# Kid-size soccer robot

**Who and why**
- A university team plays in the kid-size humanoid league. It builds four robots a year: three players and a spare.
- Students build, program and repair them, often beside the pitch.

**The product**
- A two-legged soccer robot with arms and a camera head. It finds the ball, walks to it, kicks it and gets up after a fall.

**Class limits**
- Standing height 300 to 600 mm.
- Each foot fits a rectangle of 80 x 130 mm.

**Targets**
- Mass at most 4 kg.
- Walks at 0.25 m/s and kicks a 65 mm ball.
- Sees the ball at its feet, and 100 degrees to either side, without turning its body.
- Gets up unaided from its back.
- Topples forward or backward from standing without harm to computer or batteries.
- Withstands a 60 N landing on one foot, taken under the ankle.
- Each arm holds 0.2 kg at its tip.
- 14.8 V drive supply; 0.3 h of play at 70 W average.
- One switch stops every drive while the computer keeps running.
- Any drive can be changed with hand tools.

**Must carry**
- The team's computer: a 100 x 72 mm board with four 3.2 mm holes on 94 x 66 mm, 43 mm deep with its cooler and rear clearance. It takes 5 V, 8 W, and has RS-232 and USB.
- A USB webcam.

**Environment**
- Indoor carpet, dry, with contact from other robots.

**Cost**
- Bought parts and outside work at most 8,000 euros a robot, in batches of four.

The designer's answer:

## What one foot has to carry

Every step puts the whole robot on one foot, so I start there. At the 4 kg limit, with a free leg of about 0.7 kg hanging 90 mm from the standing hip and the remaining 2.6 kg centred 45 mm from it, the hip must hold 9.81 x (0.7 x 0.09 + 2.6 x 0.045) = 1.8 N m sideways.

I want a servo with motor, gears, position sensor and bus driver in one case, so that the case can be part of the frame. Separate motors with belts could be lighter at the feet, but each joint would then need its own bearings, housing and driver, and nobody could change one quickly. The RX-28 weighs 72 g and holds 3.7 N m at 16 V, so 3.4 N m at 14.8 V. I allow half of that for a spell of play: 1.7 N m. The RX-64 weighs 125 g and gives 5.2 N m peak, 2.6 N m for a spell.

So a 4 kg robot is too heavy for small servos at hip roll. I set a budget of 3.1 kg; my tally of parts comes nearer 3.3 kg, and I size for that. Hip roll then needs 9.81 x (0.063 + 1.9 x 0.045) = 1.5 N m, which fits with little to spare.

The knee is worse. With the weight over the ankle, its lever can reach the shank's own 76 mm, so rising on one leg takes up to 32.4 N x 0.076 m = 2.5 N m. That is too much for the small servo and just within the large one; the ankle's 65 degree stop trims it to 2.2 N m. The waist bends 60 degrees forward with about 1.6 kg above it. Taken at the shoulder line, that is 1.6 x 9.81 x 0.157 x sin 60 = 2.1 N m, so it is large too.

The rest can be small. Ankle roll with all the weight on the foot's outer edge needs 32.4 x 0.0485 = 1.6 N m. On the heel's edge ankle pitch needs 32.4 x 0.076 = 2.5 N m, for moments only. A straight arm of 0.22 kg with its load needs 0.2 x 9.81 x 0.191 + 0.22 x 9.81 x 0.1 = 0.6 N m. That makes 18 small servos and three large ones, 1.67 kg together. Using the dear, heavy type only three times also serves the cost aim.

Speed is no difficulty. At 0.25 m/s and 0.4 s a step, each foot travels 100 mm under a 185 mm leg: about 31 degrees, or 78 degrees/s, against 440 unloaded, 220 at half torque.

## Fitting six joints into a short leg

Hip roll and pitch could be stacked. Even nose to nose with one sheet between, that puts the axes 26 mm apart, and the ankle would repeat it. The robot would grow from 563 mm to 615 mm, over the class limit, unless the links shrank. I cross the axes instead: a milled 6061 block holds the roll servo square behind the pitch servo. Hip yaw passes through the same point, which also keeps the leg calculations simple.

The fork round each crossed pair is 85.6 mm long inside. Held by the roll horn alone, a 60 N landing would tilt that horn with 60 x 0.0615 = 3.7 N m. A stainless pin in a flanged bearing therefore carries the front end. Elsewhere forks grip the horn on one side and, on the other, an idler disc running on a 6 x 10 mm bearing. Head pan, shoulder pitch and hip yaw hang on their horns only.

The hips stand 90 mm apart because the waist joint sits between the yaw servos. Their cases leave 54.4 mm; the waist fork with ultra-low screw heads takes 52.4 mm.

Getting up from the back sets the unusual ranges. The robot arches on hands and feet, with waist 35 degrees back, hips 38 back and ankles 65 up, until its weight is over its heels. The heels end 76 mm behind the ankles, and I estimate the centre of mass at 60 mm. Without a waist joint the hips alone would have to provide that arch.

## Sheet metal for four robots

At four a year, moulds are out, and milling every bracket would break the budget. I use 2 mm 5052-H32 aluminium, laser-cut and folded with a 2 mm inside radius, which this alloy takes without cracking. The shapes follow from that: open U sections, flat plates, and self-clinching nuts where a spanner can't reach. Apart from the roll forks, forks and seats are 0.2 mm wider than the servos they straddle. A large servo's seat is as wide outside as a small servo's fork is inside, so the thigh plates stay flat.

One web needs help. The hip fork carries roll torque along a 28 x 2 mm strip to the yaw horn. At 1.7 N m over 48 mm it would twist about 2.4 degrees, some 9 mm at the foot. A 3 mm plate screwed into it raises the torsional stiffness more than fourfold.

## Landing on hoops

A closed shell would protect everything, but it adds mass and covers the screws. Two open hoops are meant to do the job for forward and backward falls. They reach 62 mm ahead of the shoulder line and 96 mm behind. The main pack with its strap ends at 87 mm behind and the logic case with its strap at 51 mm ahead, so the hoops land first. They are 6 mm ABS, because acrylic would crack.

I estimate 650 N on a hoop in a topple, at worst 565 N of it on one of the three bars that carry the hoops. The lever to the upright is 29 mm: 16.4 N m in a 9 mm bar, or 229 MPa. For a margin of two I use 7075-T6, which yields at about 500 MPa. The bars run through both uprights, so the thin sheet is loaded only in its own plane.

## Power and leads

Drives and logic have separate packs and switches, so the servo switch stops all 21 joints while the computer runs. The robot then sags, as the servos have no brakes. Walking should draw about 4 A, 59 W, with some 11 W for the logic. The 1,300 mAh pack lasts 1.3 / 4 = 0.33 h.

A hub board feeds six fused trunks: legs, arms, head and waist. Each servo taps its trunk through a spliced tail, so a 3 A plug carries one servo only. Leads hang in free loops across the joints and are tied to hoops, pelvis, hip blocks and thighs.

## Building and repairing it

The pelvis comes first, with the waist and yaw servos, the torso floor and the hip forks. Each leg is built down from its crossed hip block and then slid into its hip fork. The torso is built round the computer, which stands on edge between the uprights. Bars, shelves, hoops, arms and head follow, and the packs go on last. The computer's rear plugs are reached through a hatch behind the main pack. Joints come apart with screws and, at the roll forks, a clip.

## Check against the brief

Height: met, 563 of 600 mm with the head level. Feet: met, 69 x 114 mm in 80 x 130. Mass: met on the tally, about 3.3 of 4 kg, though over my own 3.1 kg budget; to be weighed. Computer: met, 43 mm deep in 49 mm between the uprights, with RS-232 and USB wired; with webcam and adapter it takes 2 of the 3 A at 5 V. Webcam: met, in the head.

Walking: joint speed is ample; the gait is to be tested. Kicking: the foot's lip tops out at 26 mm, under the ball's centre; to be tested. Sight: met, with pan 120 degrees each way and tilt 80 down, where a ball at the toes lies about 10 degrees off the lens's axis. Getting up: to be tested, with about 16 mm in hand at the heels.

Topple: to be tested; by their sizes the hoops meet the floor before either pack, forward and backward, but their own bending at 650 N is still to be worked out. A sideways fall lands on an arm. Carpet and contact: to be tested, with rubber soles and a shield over the main pack. Landing, 60 N under the ankle: within the drives' peak torques for a normal step, with the foot 50 mm ahead of the hip, where hip pitch needs 60 x 0.05 = 3.0 of 3.4 N m; beyond 57 mm it gives way. The knee needs at most 60 x 0.076 = 4.6 of 5.2 N m, and hip roll about 2.7 of 3.4. The yaw drives' bearings take these moments as a tilting load: to be tested. On the heel's edge the same force asks 4.6 N m of the ankle, which gives way at 3.4, so the gait must land flat and within 57 mm.

Arm load: met, 0.6 of 1.7 N m. Supply: met, 14.8 V. Play time: to be tested; 0.3 h uses 92% of the main pack, and the low-voltage cut-off may come sooner; then the pack must grow. Drive stop: met. Drive changes: met with hand tools; the waist servo, buried under the torso, is the slowest. Cost: not costed; folded sheet, no tooling and only three large servos serve it, but quotes must show it under 8,000 euros.

The weak spots are hip roll, which will run warm in long single-foot phases, and hip yaw, whose own bearings carry the same 1.5 N m as a tilting load. With the thigh raised fully forward, the hip can't also roll through its full range, as a thigh plate would meet the hip fork's front cheek. The left arm's loop also wraps round its shoulder fork beyond 95 degrees back. Both stay open: the joint limits must bar these poses, and don't yet.

design.py (build123d, millimetres) builds the pieces and their assembly, and ends with product, the parts list, where each made piece names the folder of its shop programs. Part 1 of 3:

FILE: design.py
"""Kid-size soccer humanoid: 21 bus servos in folded aluminium brackets, with a webcam for a head.

The robot faces -y and +x is its left. Pieces are placed in the straight stance; each link is then turned to its pose.
"""
import math
from collections import defaultdict
from typing import NamedTuple

from build123d import *


class Servo(NamedTuple):
    name: str
    width: float  # over the flanges
    nose: float  # from the axis to the near end
    thick: float
    flange: float  # from the middle to the flanges' faces
    row: float  # from the middle to each row of flange holes
    side_holes: tuple  # along the rows, from the axis toward the nose
    ear: float  # from the middle to each end hole
    tail: float  # from the axis to the end holes
    socket: float  # from the axis to the bus socket in each side wall
    face: float  # from the middle to the faces of horn and idler
    horn: float
    circle: float  # of the eight horn holes
    thread: float
    volts: float  # at which torque and speed are quoted
    torque: float  # holding, N m
    speed: float  # degrees a second

    @property
    def wall(self):
        return self.row - LUG

    @property
    def in_fork(self):
        return self.face + PLAY

    @property
    def in_seat(self):
        return self.flange + PLAY

    def side(self, *which):
        return [(x * self.row, self.side_holes[k]) for k in which for x in (-1, 1)]

    def ends(self):
        return [(x * self.ear, -self.tail) for x in (-1, 1)]


class Connector(NamedTuple):
    wide: float  # along its pins
    thick: float
    long: float  # the way that it is plugged
    nose: float  # of the plug, inside the socket
    grip: float  # of the plug, outside it
    poles: float  # between the first and the last pin of a row
    mouth: float = 0  # from the pins to the mouth of one that lies on its board


SMALL = Servo("Small", 35.6, 12, 35.5, 15.75, 15, (5.5, -11.5, -28.5), 8.5, 35.8, -24.5, 20.75, 22, 16, 2, 16, 3.7, 476)  # RX-28 case and horn
LARGE = Servo("Large", 40.2, 13, 41, 18.75, 17.3, (6, -16, -38), 11, 45.3, -19, 23.5, 28, 22, 2.5, 18, 6.3, 370)  # RX-64 case and horn
RAIL_VOLTS, DUTY = 14.8, 0.5  # the share of its holding torque that a servo bears for a spell of play is an estimate

# Sheet and holes
SHEET, BEND = 2, 2  # every bracket's thickness and inside radius
PLAY, LEAD_IN = 0.1, 0.5  # on each side of a servo in a fork, seat or cross block; the chamfers of horn, idler, flanges and lugs lead it in
CLEAR = {2: 2.2, 2.5: 2.7, 3: 3.2}
CLINCH_HOLE = 4.2  # for M2.5 self-clinching nuts
SEAT, LUG = 5, 3  # from a flange screw to its bracket's web, and to the lug's edge
PILOT = 8  # hole or slot that takes a horn's boss
HORN_ANGLES = [22.5 + 45 * k for k in range(8)]
SLOTTED_ANGLES, IDLER_ANGLES = HORN_ANGLES[1:-1], [HORN_ANGLES[k] for k in (1, 3, 4, 6)]

# Servo details
FLANGE_T, FLANGE_RIM, DISC_T, DISC_GAP = 3.5, 2.8, 3.2, 0.3
PLUG_W, PLUG_L, PLUG_IN, PLUG_OUT = 10, 12.4, 3, 5  # four-pin bus plug, 2.5 pitch
BORE, RACE, BEARING_D = 6, 7.2, 10  # MR106 and MF106 bearings
IDLER_BEARING_W, IDLER_LIP = 2.5, 9
PIVOT_BEARING_W, PIVOT_FLANGE_D, PIVOT_FLANGE_T, PIVOT_GAP = 3, 11.2, 0.6, 1.5
PIN_D, BEARING_SEAT = BORE - 0.03, BEARING_D - 0.01  # a sliding fit in cheek and bearing, and N7
PIN_HEAD_D, PIN_HEAD_T, PIN_CHAMFER = 8, 1, 0.3
PIN_L = SHEET + PIVOT_GAP + PIVOT_BEARING_W + 0.5
CLIP_GROOVE, CLIP_D, CLIP_T, CLIP_SLOT = 5, 11, 0.7, 0.75  # DIN 6799

# Legs
HIP_X, HIP_Y, HIP_Z = 45, -6, 221.5
THIGH, THIGH_REACH, KNEE_REACH, ANKLE_REACH, ROLL_REACH = 109, 55, 29, 43, 31  # a reach runs from an axis to its fork's web
KNEE_SEAT = THIGH - THIGH_REACH - SHEET - LARGE.tail
SHANK = KNEE_REACH + 2 * SHEET + ANKLE_REACH
SMALL_CHEEK, LARGE_CHEEK, ROLL_CHEEK = 12.5, 15.5, 14
THIGH_WEB, SHANK_WEB = (-27, 15), (-27, -2)  # front and rear edges, which leave the roll servos room
THIGH_SCREW_Y = -22
THIGH_WINDOWS = [(0, 2), (-10.5, -16), (0, -16), (10.5, -16)]
SHANK_BOLTS = [(x, y) for x in (-15, 15) for y in (-22, -7)]  # close to the cheeks, whose pull they take
BLOCK_FRONT, BLOCK_BACK, BLOCK_LUG = 21, 25, 8  # cross block, from the pitch axis
BLOCK_TOP, BLOCK_BOTTOM = SMALL.side_holes[0] + BLOCK_LUG / 2, -SMALL.tail - LUG
BLOCK_CHANNEL, BLOCK_CHANNEL_END, BLOCK_CORNER, BLOCK_WINDOW, BLOCK_WINDOW_AT = 2.2, LUG - SMALL.tail + 0.3, 3, 16, -18
ROLL_SERVO_Y = BLOCK_BACK + SMALL.flange
PIVOT_FACE = SMALL.row + SEAT + SHEET
ROLL_FRONT, ROLL_BACK = -PIVOT_FACE - PIVOT_FLANGE_T - PIVOT_GAP, ROLL_SERVO_Y + SMALL.face
STIFFENER_T, STIFFENER_FROM, STIFFENER_SCREWS = 3, -12, [(x, y) for x in (22, 54) for y in (-9, 9)]  # their heads swing on circles that no screw of the pelvis stands on
FOOT_W, FOOT_L, FOOT_INNER, FOOT_TOE, FOOT_LIP, PAD_T = 69, 114, 20.5, 38, 24, 2
FOOT_BOLTS = [(x, y) for x in (-8, 8) for y in (-14, 50)]
INSTEP, INSTEP_HALF, PAD_RELIEF = (-6, 38), 7, (-13, 24, -8, 44)  # windows under the ankle: the sole bears on its rim
FOOT_WINDOW, FOOT_WINDOW_X, FOOT_WINDOW_Y, FOOT_WINDOW_PITCH = (18, 16), 35.5, -12, 19
ANKLE_Z = PAD_T + 2 * SHEET + ROLL_REACH

# Pelvis
YAW_Z = HIP_Z + ROLL_REACH + SHEET + SMALL.face
PELVIS_TOP = YAW_Z - SMALL.flange
PELVIS_HALF, PELVIS_FRONT, PELVIS_BACK, PELVIS_LIP, PELVIS_LIP_FROM = 64, -23, 37, 11.5, 28
WAIST_Y, WAIST_Z = -16, PELVIS_TOP + SHEET + SEAT + LARGE.row
WAIST_REACH, WAIST_WEB = 26.5, (-22, 2)  # the web lies ahead of the axis, so that the torso can arch back
WAIST_SEAT_BOLTS = [(x, y) for x in (-8, 8) for y in (8, 32)]  # from the waist axis
WAIST_BOLTS = [(x, y) for x in (-17, 17) for y in (-17, -3)]

# Torso: y from the shoulder line, heights from the waist axis
TORSO_IN, TORSO_FRONT, TORSO_BACK, UPRIGHT_TOP = 24.5, -38, 52, 176
TORSO_OUT = TORSO_IN + SHEET
FLOOR_H, FLOOR_END, FLOOR_WING = WAIST_REACH + 2 * SHEET, 4, 14  # from the waist axis to the ends of its web and its flanges
SHELF_H, SHELF_FRONT, SHELF_END, SHELF_SCREW_H, SHELF_SCREW_Y = 36, -30, 16, 41.5, (WAIST_Y - 9, WAIST_Y + 9)
STRAP_H, STRAP_W, STRAP_TAB, STRAP_SCREW_Y = (52.5, 144), 11, 12, -31
STRAP_HOLES, STRAP_HOLE_PITCH, STRAP_BOLTS, STRAP_BOLT_DROP = 6, 5.2, (-15, 0, 15), 1.5
SHOULDER_H, DECK_H = 157, 178
DECK_SCREW_H, DECK_SCREW_Y = 171, (-32, -22, 47)
BACK_SCREW_Y, BACK_SCREW_H, BACK_LEDGE_H = 46, (66, 154), 44
LEDGE_L, HATCH_W, HATCH_H = 24, 28, (92, 130)  # through the hatch in the tray a finger and thumb reach the computer's plugs
SWITCH_X, SWITCH_Y, SWITCH_H, SWITCH_TAB = (-12.5, 12.5), 67, 164, 15  # logic and servo switches stand a finger apart on tabs behind the torso
SWITCH_DEEP, SWITCH_LUG, SWITCH_LUG_L, SWITCH_PIVOT, SWITCH_TILT = 9.7, 4.7, 4.2, 6.9, 9
SWITCH_BUSH, SWITCH_FLAT, SWITCH_PLAY = 6, 2.5, 0.1  # M6 bush with a flat, which its D-shaped hole keeps from turning
CARD_Y, CARD_H, CARD_W, CARD_L, CARD_T, CARD_GAP = 5, 96, 66, 76, 1.6, 5  # both outer circuit boards
CARD_HOLES = [(x, y) for x in (-27, 27) for y in (-34, 34)]
PC_Y, PC_H, PC_W, PC_L, PC_GAP, VIDEO_H = 2, 93, 72, 100, 15, 89  # Pico-ITX board
PC_HOLES = [(PC_Y + y, PC_H + h) for y in (33, -33) for h in (-47, 47)]  # Pico-ITX, 66 x 94
PC_POSTS = PC_HOLES[:2]  # the front edge lies in the guides
PC_BACK = PC_Y + PC_W / 2
PC_HEADERS = {  # keyed JST PH headers that lie on the board: pins, the middle of the mouth, and its turn from facing backward
    "supply": (4, (PC_BACK, 99), 0), "serial": (3, (PC_BACK, 110), 0), "camera": (5, (PC_BACK, 122), 0), "wireless": (5, (24, 66), -90)}
GUIDE_T, GUIDE_DEEP = 6, 8
IMU_Y, IMU_H, IMU_W, IMU_L, IMU_PITCH, IMU_GAP, IMU_HEADER, IMU_WAY = -28.5, 89, 18, 40, 32, 3, -6.5, (-30, 120)
GROMMET_HOLE, GROMMET_BORE, GROMMET_D, GROMMET_LIP = 7, 4.5, 9, 1
HOOP_T, HOOP_GAP, HOOP_BAND, HOOP_BOTTOM, HOOP_TOP = 6, 25, 12, 38, 184
HOOP_FRONT, HOOP_BACK, HOOP_CHEST, HOOP_BAR = -62, 96, 120, 125  # in a fall the hoops meet the floor before either pack
HOOP_ROOM, HOOP_FOOT, HOOP_SLOT = 4, (9, 43.5), (6.5, 4.5)  # the hoop's travel before it meets the shoulder servo; its foot slips on the shelf
BARS, BAR_D, BAR_SPIGOT, BAR_PLAY = [(-24, 155), (45, 136), (45, 52)], 9, 6, 0.3  # from hoop to hoop through both uprights
BAR_HALF, BAR_EAR = TORSO_OUT + HOOP_GAP, 56  # to a bar's shoulder; the uprights' rear edge behind the bars
BAR_THREAD, BAR_DRILL, BAR_CHAMFER = 8.5, 11, 0.4
MAIN_PACK = (34, 30, 72)  # on the back
LOGIC_PACK, LOGIC_PACK_AT, LOGIC_ROUND = (16, 26, 45), (-47, -35, 15), 4  # at the middle of its underside
CASE_WALL, CASE_PLAY, CASE_LUG = 1.6, 0.3, 4
CASE_INBOARD, CASE_HALF = LOGIC_PACK[0] / 2 + CASE_WALL, LOGIC_PACK[1] / 2 + CASE_PLAY + CASE_WALL
PACK_BOLTS = [(-42, -14), (-42, -4)]
TIE_W, TIE_T = 10, 1  # hook-and-loop straps
MOUNT_W, MOUNT_T, BUS_D, LEAD_D = 9.5, 2, 4.5, 3  # cable ties, and the cables in them

# Arms
SHOULDER_Z = WAIST_Z + SHOULDER_H
SHOULDER_SERVO_X = TORSO_OUT + SMALL.flange
SHOULDER_REACH, SHOULDER_TIP, ELBOW_REACH = 24, 10, 22
SHOULDER_X = SHOULDER_SERVO_X + SMALL.face + SHEET + SHOULDER_REACH
UPPER_ARM = SMALL.tail + SEAT + 2 * SHEET + ELBOW_REACH
ELBOW_OUT, ELBOW_AHEAD = 3, 12
ARM_BOLTS = [(x, y) for x in (-8, 8) for y in (-12, 12)]  # fore-aft and sideways
FOREARM, BLADE_W, BLADE_RIM, BLADE_STEP, BLADE_NECK = 124, 21, 9, 45, 55

# Head: heights from the tilt axis
PAN_Z = WAIST_Z + DECK_H - SMALL.flange
TILT_Z = PAN_Z + SMALL.face + SHEET + SEAT + SMALL.row
CAMERA_W, CAMERA_BACK, CAMERA_FRONT, CAMERA_LOW, CAMERA_TOP, LENS_H, LENS_D = 30, -4, -26, 21.5, 74, 57, 20
CRADLE_FRONT, CRADLE_BACK, CRADLE_LOW, CRADLE_TOP, CRADLE_GAP = -12, 8, 28, 51, CAMERA_W + 0.2
CRADLE_SCREW_Y, CRADLE_SCREW_H, CRADLE_THREAD, CRADLE_DRILL = 2, (34, 45), 7.5, 9.5
CAMERA_SCREWS = [(0, h) for h in CRADLE_SCREW_H]

# Sockets on the outer boards: kind, the middle of its pins from the board's middle, and its turn; unturned, pin 1 lies toward -x
HUB, CONTROLLER = 1, -1  # the sides that they stand on
PIN_PITCH, PH_PITCH, SHROUD_T, SHROUD_H, CRIMP_GRIP = 2.5, 2, 0.7, 6, 3  # Molex SPOX and JST PH; on one board no two of them have the same pitch and count
CRIMP_LOW, CRIMP_HIGH = 1.1, 2.4  # from the pins to a crimp plug's two sides
XT60 = Connector(15.5, 8.1, 18.2, 7.5, 8, 7.2, 16.35)  # XT60PW, lying
XT30 = Connector(10.2, 5.2, 10, 6, 7, 5)  # XT30UPB, upright
MICRO_FIT = Connector(12.65, 7.4, 9.9, 7, 7.7, 6, 10.4)  # Micro-Fit 3.0, two rows of three, lying
POWER = {"XT60": XT60, "XT30": XT30, "Micro-Fit": MICRO_FIT}
OUTLET_Y, OUTLET_PITCH, OUTLET_PEG = -22.5, 14.3, 5.8
SOCKETS = {
    HUB: {**{name: ("Micro-Fit", (CARD_W / 2 - MICRO_FIT.mouth, OUTLET_Y + k * OUTLET_PITCH), 270) for k, name in enumerate(("left leg", "right leg", "arms"))},
          "battery": ("XT60", (CARD_W / 2 - XT60.mouth, 21.8), 270), "switch": ("2-pin", (8, 34), 0),
          "head": ("6-pin", (-9.5, -6), 180), "link": ("5-pin", (-10.75, -17), 180), "waist": ("4-pin", (-12, -28), 180)},
    CONTROLLER: {"battery": ("XT30", (27, 6), 90), "imu": ("7-pin", (28, -15), 90), "switch": ("2-pin", (-25, 20), 0),
                 "link": ("5-pin", (-23.5, 10), 0), "serial": ("3-pin", (-25, -12), 0), "computer": ("PH 4-pin", (-25, -22), 0)},
}
MINUS_POLE, PLUS_POLE = -1, 1  # of XT60 and XT30: pin 1, at the chamfered end, is minus

# Leads that hang free from the logic pack (for play they are tucked under its strap, clear of the arm): the middles of their plugs, and their droop
CHARGE_PLUG, CHARGE_AT, BALANCE_PLUG, BALANCE_AT, LEAD_DROOP = (10, 7.5, 13), (-146, 0, 289), (8, 4, 7.5), (-101, 0, 294), 10
MAIN_BALANCE_PLUG, MAIN_BALANCE_AT = (8, 4, 12.5), (-27, 72, 80)  # hangs beside the main pack, inside the hoops

# Stance: each ankle's step outward and forward of its hip, and the foot's turn outward
STANCE = {"left": (4.5, 10, 0), "right": (4.5, 1, 4)}
ARM_POSE = {"left": (0, 5.5, 5), "right": (0, 4.5, 5)}  # shoulder pitch, shoulder roll, elbow
HEAD_POSE = (-4, 10)  # pan, tilt
SQUAT_HIP, SQUAT_ANKLE = 85, 60  # the knee folds right up only in a squat

LOW, HIGH = (Align.CENTER, Align.CENTER, Align.MIN), (Align.CENTER, Align.CENTER, Align.MAX)


# ---------------------------------------------------------------- sketches that the brackets share

def on_circle(servo, angles):
    return [(servo.circle / 2 * math.sin(math.radians(a)), servo.circle / 2 * math.cos(math.radians(a))) for a in angles]


def panel(x0, x1, y0, y1, radius=0):
    with BuildSketch() as sketch:
        with Locations(((x0 + x1) / 2, (y0 + y1) / 2)):
            Rectangle(abs(x1 - x0), abs(y1 - y0))
        if radius:
            fillet(sketch.vertices(), radius)
    return sketch.sketch


def outline(*corners):
    """A polygon through corners (x, y) or (x, y, radius)."""
    with BuildSketch() as sketch:
        with BuildLine():
            Polyline(*[corner[:2] for corner in corners], close=True)
        make_face()
        for x, y, radius in (corner for corner in corners if len(corner) > 2):
            fillet(sketch.vertices().sort_by_distance((x, y, 0))[0], radius)
    return sketch.sketch


def holes(points, diameter):
    with BuildSketch() as sketch:
        with Locations(*points):
            Circle(diameter / 2)
    return sketch.sketch


def channel(inside, floor, top, middle=0):
    """The section of a folded U, whose web has its inner face at floor."""
    a, b, t = middle - inside / 2, middle + inside / 2, SHEET
    return outline((a - t, top), (a - t, floor - t, BEND + t), (b + t, floor - t, BEND + t), (b + t, top), (b, top), (b, floor, BEND), (a, floor, BEND), (a, top))


def cheek(radius, web, reach):
    """A fork from the side: a disc on the axis, whose tangents run down to the edges of the web."""
    root = BEND + 1 - reach
    touch = []
    for y, hand in zip(web, (-1, 1)):
        angle = math.atan2(root, y) + hand * math.acos(radius / math.hypot(y, root))
        touch.append((radius * math.cos(angle), radius * math.sin(angle)))
    with BuildSketch() as sketch:
        with BuildLine():
            Polyline(touch[0], (web[0], root), (web[0], -reach - SHEET), (web[1], -reach - SHEET), (web[1], root), touch[1])
            ThreePointArc(touch[1], (0, radius), touch[0])
        make_face()
    return sketch.sketch


def horn_slot(servo):
    """An open slot that slides over the horn's boss, and six screw holes."""
    with BuildSketch() as sketch:
        SlotCenterPoint((0, servo.horn / 2), (0, 0), PILOT)
        with Locations(*on_circle(servo, SLOTTED_ANGLES)):
            Circle(CLEAR[servo.thread] / 2)
    return sketch.sketch


def horn_holes(servo, angles=HORN_ANGLES):
    with BuildSketch() as sketch:
        Circle(PILOT / 2)
        with Locations(*on_circle(servo, angles)):
            Circle(CLEAR[servo.thread] / 2)
    return sketch.sketch


def servo_window(servo, y=0):
    """Room for the raised middle of a servo whose tail points to +y."""
    return panel(-servo.wall + 0.2, servo.wall - 0.2, y - servo.nose - 0.3, y + servo.tail - LUG - 0.2, 1)


THROUGH = dict(amount=200, both=True, mode=Mode.SUBTRACT)
TRIM = dict(amount=200, both=True, mode=Mode.INTERSECT)


def fork(servo, radius, web, reach, bolts, bolt_hole, cheek_windows=()):
    """A fork over horn and idler: the joint's axis is X, and the web lies below it."""
    with BuildPart() as piece:
        extrude(Plane.XZ * channel(2 * servo.in_fork, -reach, radius + 1), amount=30, both=True)
        extrude(Plane.YZ * cheek(radius, web, reach), **TRIM)
        extrude(Plane.YZ * horn_slot(servo), **THROUGH)
        extrude(holes(bolts, bolt_hole), **THROUGH)
        if cheek_windows:
            extrude(Plane.YZ * holes(cheek_windows, 14), **THROUGH)
    return piece.part


def seat(servo, y0, y1, screws, web_holes):
    """A shallow U whose lugs lie on a servo's two flanges; its web's inner face is z = 0."""
    with BuildPart() as piece:
        extrude(Plane.XZ * channel(2 * servo.in_seat, 0, SEAT + LUG), amount=60, both=True)
        extrude(Plane.YZ * outline((y0, -SHEET), (y1, -SHEET), (y1, SEAT + LUG, 2), (y0, SEAT + LUG, 2)), **TRIM)
        extrude(Plane.YZ * holes([(y, SEAT) for y in screws], CLEAR[2.5]), **THROUGH)
        extrude(web_holes, **THROUGH)
    return piece.part


# ---------------------------------------------------------------- legs

def make_left_foot():
    outer, heel = FOOT_W - FOOT_INNER, FOOT_L - FOOT_TOE
    with BuildPart() as foot:
        section = outline((-FOOT_TOE, FOOT_LIP), (-FOOT_TOE, 0, BEND + SHEET), (heel, 0), (heel, SHEET), (SHEET - FOOT_TOE, SHEET, BEND), (SHEET - FOOT_TOE, FOOT_LIP))
        extrude(Plane.YZ * section, amount=FOOT_W, both=True)
        extrude(outline((-FOOT_INNER, -FOOT_TOE), (outer, -FOOT_TOE), (outer, heel, 4), (-FOOT_INNER, heel, 4)), **TRIM)
        fillet(foot.edges().filter_by(Axis.Y).group_by(Axis.Z)[-1], 3)
        with BuildSketch():
            with Locations(*[(FOOT_WINDOW_X, FOOT_WINDOW_Y + k * FOOT_WINDOW_PITCH) for k in range(4)]):
                RectangleRounded(*FOOT_WINDOW, 1)
            with Locations(*FOOT_BOLTS):
                Circle(CLEAR[2.5] / 2)
            add(panel(-INSTEP_HALF, INSTEP_HALF, *INSTEP, 5))
        extrude(**THROUGH)
    return foot.part


def make_right_foot():
    with BuildPart() as foot:
        add(make_left_foot())
        mirror(about=Plane.YZ, mode=Mode.REPLACE)
    return foot.part


def make_sole_pad():
    with BuildPart() as pad:
        extrude(panel(-FOOT_INNER, FOOT_W - FOOT_INNER, BEND + SHEET - FOOT_TOE, FOOT_L - FOOT_TOE, 4), amount=PAD_T)
        extrude(holes(FOOT_BOLTS, 6), **THROUGH)  # the screw heads lie in these
        extrude(panel(*PAD_RELIEF, 5), **THROUGH)
    return pad.part


def roll_fork(web_holes):
    """Spans a hip or ankle block from its pivot pin in front (-x) to the roll horn behind."""
    with BuildPart() as piece:
        extrude(Plane.XZ * channel(ROLL_BACK - ROLL_FRONT, -ROLL_REACH, ROLL_CHEEK + 1, (ROLL_BACK + ROLL_FRONT) / 2), amount=20, both=True)
        with BuildSketch(Plane.YZ):
            SlotCenterPoint((0, -ROLL_REACH), (0, 0), 2 * ROLL_CHEEK)
        extrude(**TRIM)
        extrude(Plane.YZ * horn_slot(SMALL), amount=2 * ROLL_BACK, mode=Mode.SUBTRACT)
        extrude(Plane.YZ * holes([(0, 0)], BORE), amount=2 * ROLL_FRONT, mode=Mode.SUBTRACT)  # H7, for the pivot pin
        extrude(web_holes, **THROUGH)
    return piece.part


def make_hip_fork():
    return roll_fork(horn_holes(SMALL) + holes(STIFFENER_SCREWS, CLEAR[2.5]))


def make_foot_fork():
    return roll_fork(holes([(y, x) for x, y in FOOT_BOLTS], CLINCH_HOLE) + panel(*INSTEP, -INSTEP_HALF, INSTEP_HALF, 5))


def make_hip_stiffener():
    """Lies in the hip fork, and carries the roll and pitch torques along it to the yaw horn"""
    with BuildPart() as plate:
        extrude(panel(STIFFENER_FROM, ROLL_BACK - BEND - 0.5, -ROLL_CHEEK, ROLL_CHEEK, 3), amount=STIFFENER_T)
        extrude(horn_holes(SMALL), **THROUGH)
        extrude(holes(STIFFENER_SCREWS, 2.5), **THROUGH)  # M2.5
    return plate.part


def make_pivot_bracket():
    top, low = SMALL.side_holes[:2]
    return seat(SMALL, low - 4, top + 4, (top, low), holes([(0, 0)], BEARING_SEAT))


def make_pivot_pin():
    """Slides through the fork's front cheek into the bearing, and a clip behind the cheek keeps it; z = 0 is under its head."""
    with BuildPart() as pin:
        Cylinder(PIN_HEAD_D / 2, PIN_HEAD_T, align=LOW)
        Cylinder(PIN_D / 2, PIN_L, align=HIGH)
        ends = pin.edges().filter_by(GeomType.CIRCLE).sort_by(Axis.Z)
        chamfer([ends[0], ends[-1]], PIN_CHAMFER)
        extrude(Plane.XY.offset(-SHEET) * (holes([(0, 0)], BORE + 1) - holes([(0, 0)], CLIP_GROOVE)), amount=-CLIP_SLOT, mode=Mode.SUBTRACT)
    return pin.part


def make_cross_block():
    """Holds a roll servo square behind its pitch servo; the origin is where their axes cross."""
    half, reach = SMALL.thick / 2, SMALL.wall
    lugs = SMALL.side_holes[::2]
    with BuildPart() as block:
        extrude(Plane.XZ.offset(-BLOCK_BACK) * panel(-half, half, BLOCK_BOTTOM, BLOCK_TOP), amount=BLOCK_BACK - BLOCK_FRONT)
        lug = outline((half, BLOCK_FRONT), (SMALL.in_seat, BLOCK_FRONT), (SMALL.in_seat, reach + LEAD_IN), (SMALL.in_seat + LEAD_IN, reach), (half, reach))
        for z in lugs:
            extrude(Plane.XY.offset(z) * (lug + lug.mirror(Plane.YZ)), amount=BLOCK_LUG / 2, both=True)
        room = outline((-reach, BLOCK_TOP), (-reach, BLOCK_CHANNEL_END, BLOCK_CORNER), (reach, BLOCK_CHANNEL_END, BLOCK_CORNER), (reach, BLOCK_TOP))
        extrude(Plane.XZ.offset(-BLOCK_BACK) * room, amount=BLOCK_CHANNEL, dir=(0, -1, 0), mode=Mode.SUBTRACT)
        extrude(Plane.XZ * holes(SMALL.side(1) + SMALL.ends(), CLEAR[2.5]), **THROUGH)
        extrude(Plane.XZ * holes([(0, 0)], PILOT), **THROUGH)
        extrude(Plane.XZ * holes([(0, BLOCK_WINDOW_AT)], BLOCK_WINDOW), **THROUGH)
        extrude(Plane.YZ * holes([(SMALL.row, z) for z in lugs], CLEAR[2.5]), **THROUGH)
    return block.part


def make_ankle_fork():
    return fork(SMALL, SMALL_CHEEK, SHANK_WEB, ANKLE_REACH, SHANK_BOLTS, CLINCH_HOLE, cheek_windows=[(-7, -26)])


def make_knee_fork():
    return fork(LARGE, LARGE_CHEEK, SHANK_WEB, KNEE_REACH, SHANK_BOLTS, CLEAR[2.5])


def make_shank_plate():
    """Spreads the shank's screws over the knee fork's web, right up to its bends"""
    half = LARGE.face - BEND - 0.5
    with BuildPart() as plate:
        extrude(panel(-half, half, *SHANK_WEB, 2), amount=SHEET)
        extrude(holes(SHANK_BOLTS, CLEAR[2.5]), **THROUGH)
    return plate.part


def make_thigh_plate():
    """Lying flat: x runs backward and y upward, from the hip's axis."""
    ears = LARGE.tail - THIGH
    with BuildPart() as plate:
        with BuildSketch():
            add(cheek(SMALL_CHEEK, THIGH_WEB, THIGH_REACH))
            add(outline((THIGH_WEB[0], -THIGH_REACH), (THIGH_WEB[0], ears - LUG - 1, 3), (THIGH_WEB[1], ears - LUG - 1, 3), (THIGH_WEB[1], -THIGH_REACH)))
        extrude(amount=SHEET)
        extrude(horn_holes(SMALL), **THROUGH)
        extrude(holes([(y, ears) for y in (THIGH_SCREW_Y, -LARGE.ear, LARGE.ear)], CLEAR[2.5]), **THROUGH)
        with BuildSketch():  # lightening window
            SlotCenterPoint((-4, -36), (-4, -24), 18)
        extrude(**THROUGH)
    return plate.part


def make_thigh_web():
    """Lies over the ears of the knee servo, between the thigh plates; it hangs upside down, and its inner face is z = 0."""
    back, front, top = -THIGH_WEB[1], -THIGH_WEB[0], KNEE_SEAT + LUG
    with BuildPart() as web:
        extrude(Plane.XZ * channel(2 * LARGE.in_seat, 0, top), amount=30, both=True)
        extrude(Plane.YZ * outline((back, -SHEET), (front, -SHEET), (front, top, 2), (back, top, 2)), **TRIM)
        extrude(Plane.YZ * holes([(y, KNEE_SEAT) for y in (-LARGE.ear, LARGE.ear, -THIGH_SCREW_Y)], CLEAR[2.5]), **THROUGH)
        extrude(holes([(x, -y) for x, y in THIGH_WINDOWS], 8), **THROUGH)
    return web.part


def idler_disc(servo):
    """Its outer face is z = 0; the lip at the bottom of the bore holds the bearing's outer ring."""
    with BuildPart() as disc:
        Cylinder(servo.horn / 2, DISC_T, align=HIGH)
        CounterBoreHole(IDLER_LIP / 2, BEARING_SEAT / 2, IDLER_BEARING_W)
        chamfer(disc.edges().filter_by(GeomType.CIRCLE).group_by(Axis.Z)[-1], 0.3)
        extrude(holes(on_circle(servo, HORN_ANGLES), servo.thread), **THROUGH)
    return disc.part


def make_small_idler():
    return idler_disc(SMALL)


def make_large_idler():
    return idler_disc(LARGE)


# ---------------------------------------------------------------- pelvis

def make_pelvis_carrier():
    """The plate under the waist and yaw servos; its top is z = 0."""
    fold = PELVIS_FRONT + SHEET + BEND
    with BuildPart() as carrier:
        section = outline((PELVIS_FRONT, PELVIS_LIP), (PELVIS_FRONT, -SHEET, BEND + SHEET), (PELVIS_BACK, -SHEET), (PELVIS_BACK, 0), (PELVIS_FRONT + SHEET, 0, BEND), (PELVIS_FRONT + SHEET, PELVIS_LIP))
        extrude(Plane.YZ * section, amount=PELVIS_HALF, dir=(1, 0, 0))
        fillet(carrier.edges().filter_by(Axis.Z).group_by(Axis.Y)[-1].sort_by(Axis.X)[-1], 8)
        chamfer(carrier.edges().filter_by(Axis.Y).group_by(Axis.Z)[-1].sort_by(Axis.X)[-1], 8)
        extrude(panel(-1, PELVIS_LIP_FROM, PELVIS_FRONT - 1, fold + 0.5), **THROUGH)
        extrude(Pos(HIP_X, 0) * servo_window(SMALL, HIP_Y), **THROUGH)
        with Locations((HIP_X, PELVIS_FRONT, BEND + 0.5)):  # the window runs on through the fold
            Box(2 * SMALL.wall - 0.4, 20, 10, align=HIGH, mode=Mode.SUBTRACT)
        extrude(holes([(HIP_X + x, HIP_Y - y) for x, y in SMALL.side(0, 2)], CLEAR[2.5]), **THROUGH)
        extrude(holes([(x, WAIST_Y + y) for x, y in WAIST_SEAT_BOLTS], CLEAR[2.5]), **THROUGH)
        mirror(about=Plane.YZ)
    return carrier.part


def make_waist_seat():
    screws = [-y for y in LARGE.side_holes]
    return seat(LARGE, -LARGE.nose - 1, screws[-1] + 4, screws, holes(WAIST_SEAT_BOLTS, CLINCH_HOLE) + holes([(0, 20)], 14))


def make_waist_fork():
    return fork(LARGE, LARGE_CHEEK, WAIST_WEB, WAIST_REACH, WAIST_BOLTS, CLEAR[2.5])


# ---------------------------------------------------------------- torso

def make_torso_floor():
    top = SHELF_SCREW_H + 5 - FLOOR_H
    with BuildPart() as floor:
        extrude(Plane.XZ * channel(2 * (TORSO_IN - SHEET), 0, top), amount=30, both=True)
        wing = outline((WAIST_WEB[0], -SHEET), (FLOOR_END, -SHEET), (FLOOR_END, BEND + 1), (FLOOR_WING, BEND + 4, 2), (FLOOR_WING, top, 2), (WAIST_WEB[0], top, 2))
        extrude(Plane.YZ * wing, **TRIM)
        extrude(Plane.YZ * holes([(y - WAIST_Y, SHELF_SCREW_H - FLOOR_H) for y in SHELF_SCREW_Y], CLINCH_HOLE), **THROUGH)
        extrude(holes(WAIST_BOLTS, CLINCH_HOLE), **THROUGH)
    return floor.part


IMU_HOLES = [(IMU_Y, IMU_H + k * IMU_PITCH / 2) for k in (-1, 1)]
CARD_POSTS = [(CARD_Y + y, CARD_H + h) for y, h in CARD_HOLES]


def make_upright():
    """A side of the torso, lying flat: x runs backward and y upward."""
    shoulder = [(-y, SHOULDER_H + x) for x, y in SMALL.side(0, 2)]
    frame = [(y, SHELF_SCREW_H) for y in SHELF_SCREW_Y] + [(y, DECK_SCREW_H) for y in DECK_SCREW_Y] + [(STRAP_SCREW_Y, h) for h in STRAP_H] + [(BACK_SCREW_Y, h) for h in BACK_SCREW_H]
    with BuildPart() as upright:
        side = outline((TORSO_FRONT, FLOOR_H, 4), (WAIST_Y + FLOOR_WING, FLOOR_H, 10), (BAR_EAR, 44, 8), (BAR_EAR, 70, 5), (38, 75, 4), (38, 120, 4), (BAR_EAR, 127, 5),
                       (BAR_EAR, UPRIGHT_TOP, 4), (TORSO_FRONT, UPRIGHT_TOP, 2))  # cables cross in the bay of the rear edge
        extrude(side, amount=SHEET, dir=(0, 0, 1))
        extrude(Pos(0, SHOULDER_H) * Rot(0, 0, -90) * servo_window(SMALL), **THROUGH)
        extrude(panel(-16, 26, 50, 132, 8), **THROUGH)  # lightening window
        extrude(holes(shoulder + frame, CLEAR[2.5]), **THROUGH)
        extrude(holes(CARD_POSTS + PC_POSTS, CLEAR[3]), **THROUGH)  # on the left, a driver reaches the computer through its two
        extrude(holes(BARS, BAR_D + BAR_PLAY), **THROUGH)
        extrude(holes(IMU_HOLES, CLINCH_HOLE), **THROUGH)
        extrude(holes([IMU_WAY], GROMMET_HOLE), **THROUGH)  # for the inertial module's lead
    return upright.part


def make_shoulder_deck():
    """Carries the pan servo; its underside is z = 0."""
    drop, flat = DECK_H - DECK_SCREW_H, TORSO_IN - SHEET - BEND - 0.5
    with BuildPart() as deck:
        extrude(Plane.XZ.offset(-TORSO_BACK) * Rot(0, 0, 180) * channel(2 * (TORSO_IN - SHEET), 0, drop + 5), amount=TORSO_BACK - TORSO_FRONT, dir=(0, -1, 0))
        for x in (-1, 1):
            extrude(panel(x * flat, x * TORSO_OUT, DECK_SCREW_Y[1] + 5, DECK_SCREW_Y[2] - 5), **THROUGH)
        extrude(servo_window(SMALL), **THROUGH)
        extrude(panel(-14, 14, 41, TORSO_BACK + 4, 3), **THROUGH)  # way for the head's cables
        extrude(panel(-12, 12, -32, -19, 4), **THROUGH)  # lightening window
        extrude(holes([(x, -y) for x, y in SMALL.side(0, 2)], CLEAR[2.5]), **THROUGH)
        extrude(Plane.YZ * holes([(y, -drop) for y in DECK_SCREW_Y], CLINCH_HOLE), **THROUGH)
    return deck.part


def make_cross_strap():
    """The perforated face's back is y = 0."""
    with BuildPart() as strap:
        extrude(channel(2 * (TORSO_IN - SHEET), 0, STRAP_TAB), amount=STRAP_W / 2, both=True)
        fillet(strap.edges().filter_by(Axis.X).group_by(Axis.Y)[-1], 2)
        with BuildSketch(Plane.XZ):
            with Locations((0, STRAP_W / 2 - 3)):
                with GridLocations(STRAP_HOLE_PITCH, 0, STRAP_HOLES, 1):
                    Circle(1)
            with Locations(*[(x, -STRAP_BOLT_DROP) for x in STRAP_BOLTS]):
                Circle(CLEAR[2.5] / 2)
        extrude(**THROUGH)
        extrude(Plane.YZ * holes([(STRAP_SCREW_Y - TORSO_FRONT, 0)], CLINCH_HOLE), **THROUGH)
    return strap.part


PC_X = PC_GAP - TORSO_IN


def make_board_guide():
    """Steadies the computer's front edge behind a strap"""
    with BuildPart() as guide:
        extrude(panel(STRAP_BOLTS[0] - 4.5, STRAP_BOLTS[-1] + 4.5, 0, GUIDE_DEEP, 1), amount=GUIDE_T / 2, both=True)
        a, b, floor = PC_X - 0.3, PC_X + CARD_T + 0.3, PC_Y - PC_W / 2 - TORSO_FRONT - 0.2
        extrude(outline((a, floor), (b, floor), (b, GUIDE_DEEP - 1), (b + 1, GUIDE_DEEP), (a - 1, GUIDE_DEEP), (a, GUIDE_DEEP - 1)), **THROUGH)
        extrude(Plane.XZ * holes([(x, 0) for x in STRAP_BOLTS], 2.5), **THROUGH)  # M2.5
    return guide.part


def switch_bush(play=0):
    with BuildSketch() as sketch:
        Circle(SWITCH_BUSH / 2 + play)
        add(panel(SWITCH_FLAT + play, SWITCH_BUSH, -SWITCH_BUSH, SWITCH_BUSH), mode=Mode.SUBTRACT)
    return sketch.sketch


def make_battery_tray():
    """Closes the back, and carries the main pack on its ledge and a switch on each of its two tabs; its inner face is y = 0."""
    half, flat, top = MAIN_PACK[0] / 2, TORSO_IN - SHEET - BEND - 0.5, BACK_SCREW_H[1] + 6
    ledge, screw = BACK_LEDGE_H, BACK_SCREW_Y - TORSO_BACK
    with BuildPart() as tray:
        section = outline((0, top), (0, ledge - SHEET, BEND + SHEET), (LEDGE_L, ledge - SHEET), (LEDGE_L, ledge), (SHEET, ledge, BEND), (SHEET, top))
        extrude(Plane.YZ * section, amount=half, both=True)
        tab = outline((0, top), (0, SWITCH_H + SHEET, BEND + SHEET), (LEDGE_L, SWITCH_H + SHEET), (LEDGE_L, SWITCH_H), (SHEET, SWITCH_H, BEND), (SHEET, top))
        for x in SWITCH_X:
            extrude(Plane.YZ.offset(x) * tab, amount=SWITCH_TAB / 2, both=True)
        fillet(tray.edges().filter_by(Axis.Z).group_by(Axis.Y)[-1], 4)
        extrude(Plane.XZ * panel(-flat, flat, HATCH_H[0] - 2, top), amount=-SHEET)
        for h in BACK_SCREW_H:
            extrude(Pos(0, 0, h) * Rot(0, 0, 180) * channel(2 * (TORSO_IN - SHEET), 0, 5 - screw), amount=6, both=True)
        extrude(Plane.YZ * holes([(screw, h) for h in BACK_SCREW_H], CLINCH_HOLE), **THROUGH)
        extrude(Plane.XZ * panel(-HATCH_W / 2, HATCH_W / 2, *HATCH_H, 4), **THROUGH)
        for x in SWITCH_X:
            extrude(Pos(x, SWITCH_Y - TORSO_BACK, SWITCH_H) * Rot(0, 0, 90) * switch_bush(SWITCH_PLAY), amount=SHEET, both=True, mode=Mode.SUBTRACT)
    return tray.part


def make_left_shelf():
    """Stands out from an upright and takes the hoop's foot; its top is z = 0."""
    tip = TORSO_OUT + HOOP_GAP
    flat = tip - SHEET - BEND - 0.5
    with BuildPart() as shelf:
        extrude(Plane.XZ.offset(-SHELF_END) * channel(HOOP_GAP - 2 * SHEET, 0, HOOP_FOOT[1] + 4 - SHELF_H, TORSO_OUT + HOOP_GAP / 2), amount=SHELF_END - SHELF_FRONT, dir=(0, -1, 0))
        extrude(panel(flat, tip + 1, SHELF_FRONT - 1, HOOP_FOOT[0] - 7), **THROUGH)
        extrude(Plane.YZ * holes([(y, SHELF_SCREW_H - SHELF_H) for y in SHELF_SCREW_Y], CLEAR[2.5]), **THROUGH)
        extrude(Plane.YZ.offset(flat) * holes([(HOOP_FOOT[0], HOOP_FOOT[1] - SHELF_H)], CLEAR[3]), amount=10, mode=Mode.SUBTRACT)
    return shelf.part


def make_right_shelf():
    with BuildPart() as shelf:
        add(make_left_shelf())
        mirror(about=Plane.YZ, mode=Mode.REPLACE)
        x, y, _ = LOGIC_PACK_AT
        extrude(panel(x - LOGIC_PACK[0], x + CASE_INBOARD + 1.4, y - CASE_HALF, y + CASE_HALF + 1.1, 2), **THROUGH)  # room for the logic case
        extrude(holes(PACK_BOLTS, CLINCH_HOLE), **THROUGH)
    return shelf.part


def make_logic_case():
    """The pack goes in from outboard; the origin is the middle of its underside."""
    x, y, h = LOGIC_PACK_AT
    rim, low, high = -LOGIC_PACK[0] / 2, -CASE_PLAY - CASE_WALL, LOGIC_PACK[2] + CASE_PLAY + CASE_WALL
    bolts, shelf = [(a - x, b - y) for a, b in PACK_BOLTS], SHELF_H - SHEET - h
    with BuildPart() as case:
        extrude(Plane.YZ.offset(rim) * panel(-CASE_HALF, CASE_HALF, low, high, LOGIC_ROUND + CASE_WALL), amount=CASE_INBOARD - rim)
        fillet(case.edges().group_by(Axis.X)[-1], LOGIC_ROUND)
        root, end, half = CASE_HALF - LOGIC_ROUND, bolts[1][1] + 5, CASE_INBOARD - bolts[0][0]
        lug = outline((root, shelf), (end, shelf), (end, shelf - CASE_LUG), (CASE_HALF, shelf - 13), (root, shelf - 13))  # a ribbed lug under the shelf
        extrude(Plane.YZ.offset(bolts[0][0]) * lug, amount=half, both=True)
        extrude(Plane.YZ.offset(bolts[0][0]) * panel(CASE_HALF, end, 0, shelf - CASE_LUG), amount=half - CASE_WALL, both=True, mode=Mode.SUBTRACT)
        extrude(holes(bolts, CLEAR[2.5]), **THROUGH)
        with BuildPart(mode=Mode.SUBTRACT) as pocket:
            extrude(Plane.YZ.offset(rim) * panel(CASE_WALL - CASE_HALF, CASE_HALF - CASE_WALL, low + CASE_WALL, high - CASE_WALL, LOGIC_ROUND), amount=LOGIC_PACK[0])
            fillet(pocket.edges().group_by(Axis.X)[-1], LOGIC_ROUND - CASE_WALL)
        extrude(Plane.XY.offset(high) * panel(rim - 4, 4, 1, 8, 2), amount=-LOGIC_ROUND, mode=Mode.SUBTRACT)  # way for the pack's lead
        extrude(Plane.YZ * holes([(SHELF_SCREW_Y[0] - y, SHELF_SCREW_H - h)], 5.5), amount=LOGIC_PACK[0], mode=Mode.SUBTRACT)  # way to the shelf's screw
    return case.part


def make_guard_hoop():
    """Takes the falls, so it is of a tough plastic. Lying flat: x runs backward and y upward."""
    toe, nape, band, room = HOOP_FOOT[0] - 9, 66, HOOP_BAND, SMALL.width / 2 + 2
    front, back, low = -SMALL.nose - HOOP_ROOM, SMALL.tail + FLANGE_RIM + HOOP_ROOM, HOOP_BOTTOM + HOOP_BAND
    (_, front_h), (upper_y, upper_h), (lower_y, lower_h) = BARS
    with BuildPart() as hoop:
        rim = outline((toe, HOOP_BOTTOM, 10), (HOOP_FRONT, HOOP_CHEST, 45), (HOOP_FRONT, HOOP_TOP, 34), (nape, HOOP_TOP, 30), (HOOP_BACK, HOOP_BAR + 20, 40), (HOOP_BACK, HOOP_BOTTOM, 20))
        extrude(rim, amount=HOOP_T, dir=(0, 0, 1))
        window = outline((toe + 8, low + 2, 20), (HOOP_FRONT + band, HOOP_CHEST + 4, 30), (HOOP_FRONT + band, front_h - 9, 10), (front, front_h - 9, 4), (front, SHOULDER_H + room, 6), (back, SHOULDER_H + room, 8),
                         (back, upper_h + 9, 2), (upper_y - 8, upper_h + 4, 3), (upper_y - 8, HOOP_BAR, 6), (HOOP_BACK - band, HOOP_BAR, 10), (HOOP_BACK - band, low + 2, 10),
                         (lower_y + 14, low + 2, 8), (lower_y, lower_h + 11, 8), (lower_y - 14, low + 2, 8))
        extrude(window, **THROUGH)  # open below the shoulder, so that the hoop comes off over the arm
        extrude(outline((back + band, HOOP_BAR + 14, 4), (HOOP_BACK - 10, HOOP_BAR + 14, 4), (back + band, HOOP_TOP - 4, 4)), **THROUGH)  # lightening window
        extrude(holes(BARS, BAR_SPIGOT + BAR_PLAY), **THROUGH)
        with BuildSketch():
            with Locations(HOOP_FOOT):
                SlotOverall(*HOOP_SLOT)
        extrude(**THROUGH)
    return hoop.part


def make_hoop_bar():
    """Carries a hoop on the spigot at each end. It takes a fall's bending itself, and loads the uprights only in their own planes"""
    with BuildPart() as bar:
        Cylinder(BAR_D / 2, BAR_HALF, align=LOW)
        Cylinder(BAR_SPIGOT / 2, BAR_HALF + HOOP_T, align=LOW)
        rims = bar.edges().filter_by(GeomType.CIRCLE).group_by(Axis.Z)
        chamfer([rims[-1][0], rims[-2].sort_by(SortBy.RADIUS)[-1]], BAR_CHAMFER)
        with Locations((0, 0, BAR_HALF + HOOP_T)):
            Cylinder(3 / 2, BAR_THREAD, align=HIGH, mode=Mode.SUBTRACT)  # M3
            Cylinder(2.5 / 2, BAR_DRILL, align=HIGH, mode=Mode.SUBTRACT)
        mirror(about=Plane.XY)
    return bar.part


def make_main_shield():
    """Lies under the straps, and keeps other robots' feet off the cells"""
    with BuildPart() as plate:
        extrude(panel(-MAIN_PACK[0] / 2, MAIN_PACK[0] / 2, 0, MAIN_PACK[2], 3), amount=SHEET)
    return plate.part


def card(side, pin_hole):
    with BuildPart() as board:
        with BuildSketch():
            RectangleRounded(CARD_W, CARD_L, 2)
            with Locations(*CARD_HOLES):
                Circle(CLEAR[3] / 2, mode=Mode.SUBTRACT)
            for kind, (x, y), _ in SOCKETS[side].values():
                if kind in ("XT60", "XT30"):
                    add(holes([(x, y + pole * POWER[kind].poles / 2) for pole in (-1, 1)], pin_hole), mode=Mode.SUBTRACT)
                if kind == "Micro-Fit":
                    add(holes([(x + OUTLET_PEG, y)], 3), mode=Mode.SUBTRACT)
        extrude(amount=CARD_T)
    return board.part


def make_motion_controller():
    return card(CONTROLLER, 1.8)


def make_hub_board():
    return card(HUB, 2.7)


# ---------------------------------------------------------------- arms

def make_shoulder_fork():
    waist, tip = SMALL_CHEEK, SMALL_CHEEK + 1
    with BuildPart() as piece:
        extrude(Plane.XZ * channel(2 * SMALL.in_fork, -SHOULDER_REACH, SHOULDER_TIP), amount=20, both=True)
        side = [(waist, -SHOULDER_REACH - SHEET), (waist, -13, 20), (tip, -3, 20), (tip, SHOULDER_TIP, 3)]
        extrude(Plane.YZ * outline(*side, *[(-y, z, *r) for y, z, *r in side[::-1]]), **TRIM)
        extrude(Plane.YZ * horn_slot(SMALL), **THROUGH)
        extrude(horn_holes(SMALL), **THROUGH)
    return piece.part


def make_arm_seat():
    half, lug, top = ARM_BOLTS[1][1] + 5, SMALL.ear + 4, SEAT + LUG
    with BuildPart() as piece:
        add(seat(SMALL, -half, half, (-SMALL.ear, SMALL.ear), holes(ARM_BOLTS, CLINCH_HOLE)))
        extrude(Plane.YZ * outline((-half, -SHEET), (half, -SHEET), (half, BEND + 0.5), (lug, top, 2), (-lug, top, 2), (-half, BEND + 0.5)), **TRIM)
    return piece.part


def make_elbow_fork():
    bolts = [(x + side * ELBOW_OUT, y + ELBOW_AHEAD) for y, x in ARM_BOLTS for side in (-1, 1)]  # one set for each arm
    return fork(SMALL, SMALL_CHEEK, (0, 2 * ELBOW_AHEAD), ELBOW_REACH, bolts, CLEAR[2.5])

def make_left_forearm():
    """The blade, which screws to the ears of the elbow servo; the origin is on the elbow's axis."""
    top, face, outer = LUG - SMALL.tail, -SMALL.ear - SEAT, SMALL.in_seat + SHEET
    deep, neck = SMALL.ear + 4, outer - BLADE_W + SHEET + BEND + 0.5
    with BuildPart() as blade:
        extrude(Plane.XY.offset(top) * channel(2 * SMALL.in_seat, face, deep), amount=FOREARM + top, dir=(0, 0, -1))
        taper = outline((-outer - 1, -BLADE_STEP), (BEND + 0.5 - SMALL.in_seat, -BLADE_STEP), (neck, -BLADE_NECK), (neck, -FOREARM - 1), (-outer - 1, -FOREARM - 1))
        extrude(Plane.XZ * taper, **THROUGH)
        extrude(Plane.XY.offset(-FOREARM) * channel(BLADE_W - 2 * SHEET, face, face + BLADE_RIM, outer - BLADE_W / 2), amount=FOREARM - BLADE_NECK - SHEET, dir=(0, 0, 1))
        rim = outline((face - SHEET, top), (face - SHEET, -FOREARM), (face + BLADE_RIM, -FOREARM, 4), (face + BLADE_RIM, -BLADE_NECK - 15, 10), (deep, -BLADE_STEP + 3, 3), (deep, top, 2))
        extrude(Plane.YZ * rim, **TRIM)
        extrude(Plane.YZ * holes(SMALL.ends(), CLEAR[2.5]), **THROUGH)
    return blade.part


def make_right_forearm():
    with BuildPart() as blade:
        add(make_left_forearm())
        mirror(about=Plane.YZ, mode=Mode.REPLACE)
    return blade.part


# ---------------------------------------------------------------- head

def make_neck_seat():
    screws = [-y for y in SMALL.side_holes[:2]]
    return seat(SMALL, -SMALL.nose, screws[1] + 4, screws, horn_holes(SMALL))


def make_head_cheek():
    """Lying flat: x runs backward and y upward."""
    with BuildPart() as piece:
        with BuildSketch():
            Circle(SMALL_CHEEK)
            add(outline((CRADLE_FRONT + 2, 0), (CRADLE_BACK, 0), (CRADLE_BACK, CRADLE_TOP, 3), (CRADLE_FRONT + 2, CRADLE_TOP, 3)))
        extrude(amount=SHEET)
        extrude(horn_holes(SMALL), **THROUGH)
        extrude(holes([(CRADLE_SCREW_Y, h) for h in CRADLE_SCREW_H], CLEAR[2.5]), **THROUGH)
    return piece.part


def make_camera_cradle():
    with BuildPart() as cradle:
        extrude(Plane.XY.offset(CRADLE_LOW) * panel(-SMALL.face, SMALL.face, CRADLE_FRONT, CRADLE_BACK), amount=CRADLE_TOP - CRADLE_LOW)
        extrude(panel(-CRADLE_GAP / 2, CRADLE_GAP / 2, CRADLE_FRONT - 1, CAMERA_BACK), **THROUGH)
        extrude(Plane.XZ * holes(CAMERA_SCREWS, CLEAR[2.5]), **THROUGH)
        for x in (-1, 1):
            with Locations(*[Plane((x * SMALL.face, CRADLE_SCREW_Y, h), z_dir=(x, 0, 0)) for h in CRADLE_SCREW_H]):
                Cylinder(2.5 / 2, CRADLE_THREAD, align=HIGH, mode=Mode.SUBTRACT)  # M2.5
                Cylinder(2.05 / 2, CRADLE_DRILL, align=HIGH, mode=Mode.SUBTRACT)
    return cradle.part


# ---------------------------------------------------------------- bought units

def servo_case(s):
    """Motor, spur gears, potentiometer and bus driver in their case: the axis is Z, the horn side +z, the tail -y."""
    def mirrored(*right):
        return outline(*right, *[(-x, y, *r) for x, y, *r in right[::-1]])

    end, half, sunk = LUG - s.tail + 0.5, s.width / 2, s.face - DISC_T - DISC_GAP
    middle, corner = s.wall - 0.5, s.side_holes[2] - FLANGE_RIM
    flange = mirrored((s.ear - FLANGE_RIM - 1, end), (s.ear - FLANGE_RIM, -s.tail - FLANGE_RIM, 2), (s.ear + FLANGE_RIM, -s.tail - FLANGE_RIM, 2.5), (s.ear + FLANGE_RIM, corner),
                      (half, corner, 2), (half, s.side_holes[0] + 1.5, 2), (half - 5, s.nose))
    with BuildPart() as case:
        extrude(mirrored((s.wall, end, 1.5), (s.wall, s.nose, 3)), amount=s.flange, both=True)
        with BuildPart() as flanges:
            extrude(Plane.XY.offset(s.flange - FLANGE_T) * flange, amount=FLANGE_T, dir=(0, 0, 1))
            chamfer(flanges.edges().group_by(Axis.Z)[-1], LEAD_IN)
            mirror(about=Plane.XY)
        extrude(mirrored((middle, end, 3), (middle, s.nose, 5)), amount=s.thick / 2, both=True)
        extrude(holes(s.side(0, 1, 2) + s.ends(), 2.5), **THROUGH)
        for z in (-1, 1):
            extrude(Plane.XY.offset(z * sunk) * holes([(0, 0)], s.horn + 2), amount=z * 2, mode=Mode.SUBTRACT)
        with Locations((0, 0, sunk)):
            Cylinder(BORE / 2 + 0.03, 8, align=HIGH, mode=Mode.SUBTRACT)
        with Locations((0, 0, -sunk)):  # the idler's stub
            Cylinder(RACE / 2, DISC_T + DISC_GAP - IDLER_BEARING_W, align=HIGH)
            Cylinder(BORE / 2, DISC_T + DISC_GAP, align=HIGH)
        with Locations((0, 0, -s.face)):
            Cylinder(3 / 2, 7, align=LOW, mode=Mode.SUBTRACT)  # M3
        with Locations(*[(x * s.wall, s.socket, 0) for x in (-1, 1)]):
            Box(2 * PLUG_IN, PLUG_L, PLUG_W, mode=Mode.SUBTRACT)
        with BuildSketch(Plane.XY.offset(s.thick / 2)):  # name plate and the heads of the case screws
            with Locations((0, end + 8.5)):
                SlotOverall(15, 6)
            with Locations(*[(x * (middle - 2.6), end + 2.6) for x in (-1, 1)]):
                Circle(1.7)
        extrude(amount=-0.4, mode=Mode.SUBTRACT)
        for z in (-1, 1):  # seams between the three shells
            extrude(Plane.XY.offset(z * s.flange / 2) * (panel(-half, half, -s.tail, half) - panel(0.3 - s.wall, s.wall - 0.3, end + 0.3, s.nose - 0.3, 2.7)), amount=0.2, both=True, mode=Mode.SUBTRACT)
        with Locations((0, s.nose, 0), *[(x * s.wall, end + 4, 0) for x in (-1, 1)]):  # mould lines across the middle shell
            Box(0.5, 0.5, s.flange, mode=Mode.SUBTRACT)
    return case.part


def servo_horn(s):
    with BuildPart() as horn:
        with Locations((0, 0, s.face)):
            Cylinder(s.horn / 2, DISC_T, align=HIGH)
            chamfer(horn.edges().filter_by(GeomType.CIRCLE), 0.3)
            Cylinder(BORE / 2, DISC_T + 8, align=HIGH)
            Cylinder(PILOT / 2 - 0.15, 0.8, align=LOW)
            Cylinder(2.25, 1.9, align=LOW)  # centre screw
        with BuildSketch(Plane.XY.offset(s.face + 0.8)):
            RegularPolygon(1, 6, major_radius=False)
        extrude(amount=2, mode=Mode.SUBTRACT)
        extrude(holes(on_circle(s, HORN_ANGLES), s.thread), **THROUGH)
    return horn.part


def make_bus_plug():
    with BuildPart() as plug:
        with Locations((0, 0, -PLUG_IN)):
            Box(PLUG_W, PLUG_L, PLUG_IN + PLUG_OUT, align=LOW)
        with Locations((PLUG_W / 2, 0, PLUG_OUT)):  # keyed edge
            Box(2, PLUG_L - 4, 3, mode=Mode.SUBTRACT)
    return plug.part


def ring(inner, outer, width, flange=0):
    with BuildPart() as piece:
        Cylinder(outer / 2, width, align=HIGH)
        if flange:
            Cylinder(flange / 2, PIVOT_FLANGE_T, align=HIGH)
        Hole(inner / 2)
    return piece.part


def camera_skin(inset=0):
    """The webcam's outer shape: domed at the top and bowed in front."""
    half, front = CAMERA_W / 2 - inset, CAMERA_FRONT + inset
    with BuildPart() as skin:
        with BuildSketch(Plane.XY.offset(CAMERA_LOW)):
            with BuildLine() as edge:
                Polyline((0, front), (0, CAMERA_BACK), (half, CAMERA_BACK), (half, front + 5))
                TangentArc((0, front), (half, front + 5), tangent=(1, 0))
            section = make_face()
            fillet(section.vertices().sort_by_distance((half, front + 5, 0))[0], 3)
        plan = skin.pending_faces[0]
        extrude(amount=CAMERA_TOP - CAMERA_W / 2 - CAMERA_LOW, dir=(0, 0, 1))
        mirror(about=Plane.YZ)
        revolve(plan.moved(Pos(0, 0, CAMERA_TOP - CAMERA_W / 2 - CAMERA_LOW)), Axis((0, 0, CAMERA_TOP - CAMERA_W / 2), (0, -1, 0)), 180)
    return skin.part


def camera_fascia():
    with BuildSketch() as sketch:
        add(panel(-12.5, 12.5, CAMERA_LOW + 1.5, LENS_H - 2, 1))
        add(panel(-13, 13, 33.5, 35.5), mode=Mode.SUBTRACT)
    return sketch.sketch


def make_camera_fascia():
    with BuildPart() as fascia:
        add(camera_skin())
        add(camera_skin(1), mode=Mode.SUBTRACT)
        extrude(Plane.XZ.offset(-CRADLE_FRONT) * camera_fascia(), amount=30, mode=Mode.INTERSECT)
        with BuildSketch(Plane.XZ.offset(-CAMERA_FRONT - 0.4)):  # the lamp's window
            with Locations((0, LENS_H - 14)):
                SlotOverall(5, 2.6, rotation=90)
        extrude(amount=1, mode=Mode.SUBTRACT)
        extrude(Plane.XZ * holes([(0, LENS_H)], LENS_D), **THROUGH)
    return fascia.part


def make_camera_housing():
    with BuildPart() as housing:
        add(camera_skin())
        extrude(Plane.XZ.offset(-CRADLE_FRONT) * camera_fascia(), amount=30, mode=Mode.SUBTRACT)
        add(camera_skin(1))
        extrude(Plane.XZ.offset(-CAMERA_FRONT - 5) * holes([(0, LENS_H)], LENS_D), amount=10, mode=Mode.SUBTRACT)
        with BuildSketch(Plane.XZ.offset(-CAMERA_FRONT - 4)):  # microphone slots
            with Locations((0, LENS_H)):
                with PolarLocations(12.5, 3, 55, 105):
                    SlotOverall(3, 1.2)
        extrude(amount=10, mode=Mode.SUBTRACT)
        extrude(Plane.XZ.offset(-CAMERA_BACK) * holes(CAMERA_SCREWS, 2.5), amount=6, mode=Mode.SUBTRACT)  # M2.5 inserts
    return housing.part


def make_camera_bezel():
    with BuildPart() as bezel:
        extrude(Plane.XZ.offset(-CAMERA_FRONT - 5) * (holes([(0, LENS_H)], LENS_D) - holes([(0, LENS_H)], LENS_D - 3.4)), amount=7)
        fillet(bezel.edges().filter_by(GeomType.CIRCLE).group_by(Axis.Y)[0], 0.6)
    return bezel.part


def make_camera_lens():
    with BuildPart() as lens:
        extrude(Plane.XZ.offset(-CAMERA_FRONT - 5) * holes([(0, LENS_H)], LENS_D - 3.4), amount=6)
        with Locations(Plane((0, CAMERA_FRONT - 1, LENS_H), z_dir=(0, -1, 0))):
            Cone(3.5, 7.5, 2, align=HIGH, mode=Mode.SUBTRACT)
    return lens.part


# The computer lies flat: x runs backward, y upward, and z = 0 is the board's underside.
PC_FRONT, VIDEO_Z = PC_Y - PC_W / 2, CARD_T + 6.3
VIDEO_FACE = Plane((PC_FRONT, VIDEO_H, VIDEO_Z), x_dir=(0, 1, 0), z_dir=(-1, 0, 0))


def make_computer_board():
    with BuildPart() as board:
        extrude(panel(PC_FRONT, PC_FRONT + PC_W, PC_H - PC_L / 2, PC_H + PC_L / 2, 1), amount=CARD_T)
        extrude(holes(PC_HOLES, CLEAR[3]), **THROUGH)
        extrude(panel(-16, 14, 62, 130), amount=-4)  # memory module
        extrude(panel(16, 37, 74, 117), amount=-5)  # flash disk
    return board.part


def make_computer_cooler():
    with BuildPart() as cooler:
        extrude(Plane.XY.offset(CARD_T) * panel(-15, 25, 76, 138, 2), amount=26)
        with Locations((5, 107, CARD_T + 4)):
            with GridLocations(4, 0, 9, 1):
                Box(2.6, 62, 30, align=LOW, mode=Mode.SUBTRACT)
    return cooler.part


def header_frame(name):
    """The back of one of the computer's headers; its plug comes out along z."""
    _, mouth, turn = PC_HEADERS[name]
    return Pos(*mouth, CARD_T) * Rot(0, 0, turn) * Location(Plane((-SHROUD_H, 0, CRIMP_LOW + SHROUD_T), x_dir=(0, 1, 0), z_dir=(1, 0, 0)))


def make_computer_sockets():
    """Network, USB and video sockets along the board's front edge, and the headers for supply, RS-232 and two more USB ports."""
    headers = [header_frame(name) * board_socket(*crimp(pins, PH_PITCH)) for name, (pins, *_) in PC_HEADERS.items()]
    with BuildPart() as sockets:
        for x0, x1, y0, y1, high in ((PC_FRONT, -17, 108, 124, 14), (PC_FRONT, -26, 59, 72, 13), (PC_FRONT, -22, VIDEO_H - 15, VIDEO_H + 15, 12)):
            extrude(Plane.XY.offset(CARD_T) * panel(x0, x1, y0, y1), amount=high)
        with Locations((PC_FRONT, 116, CARD_T + 7), (PC_FRONT, 65.5, CARD_T + 7)):
            Box(12, 11, 9, mode=Mode.SUBTRACT)
        add(headers)
    return sockets.part


def video_d(inset):
    return outline((-8.2 + inset, 4 - inset, 2), (-7.2 + inset, inset - 4, 2), (7.2 - inset, inset - 4, 2), (8.2 - inset, 4 - inset, 2))


def make_video_shell():  # DE-15
    with BuildPart() as shell:
        extrude(VIDEO_FACE * panel(-15.4, 15.4, -6.25, 6.25, 1), amount=1)
        extrude(VIDEO_FACE * video_d(0), amount=7, dir=(-1, 0, 0))
        with BuildSketch(VIDEO_FACE):
            with GridLocations(25, 0, 2, 1):
                RegularPolygon(2.4, 6, major_radius=False)
                Circle(1.3, mode=Mode.SUBTRACT)
        extrude(amount=6)
        extrude(VIDEO_FACE * video_d(0.5), amount=7, dir=(-1, 0, 0), mode=Mode.SUBTRACT)
    return shell.part
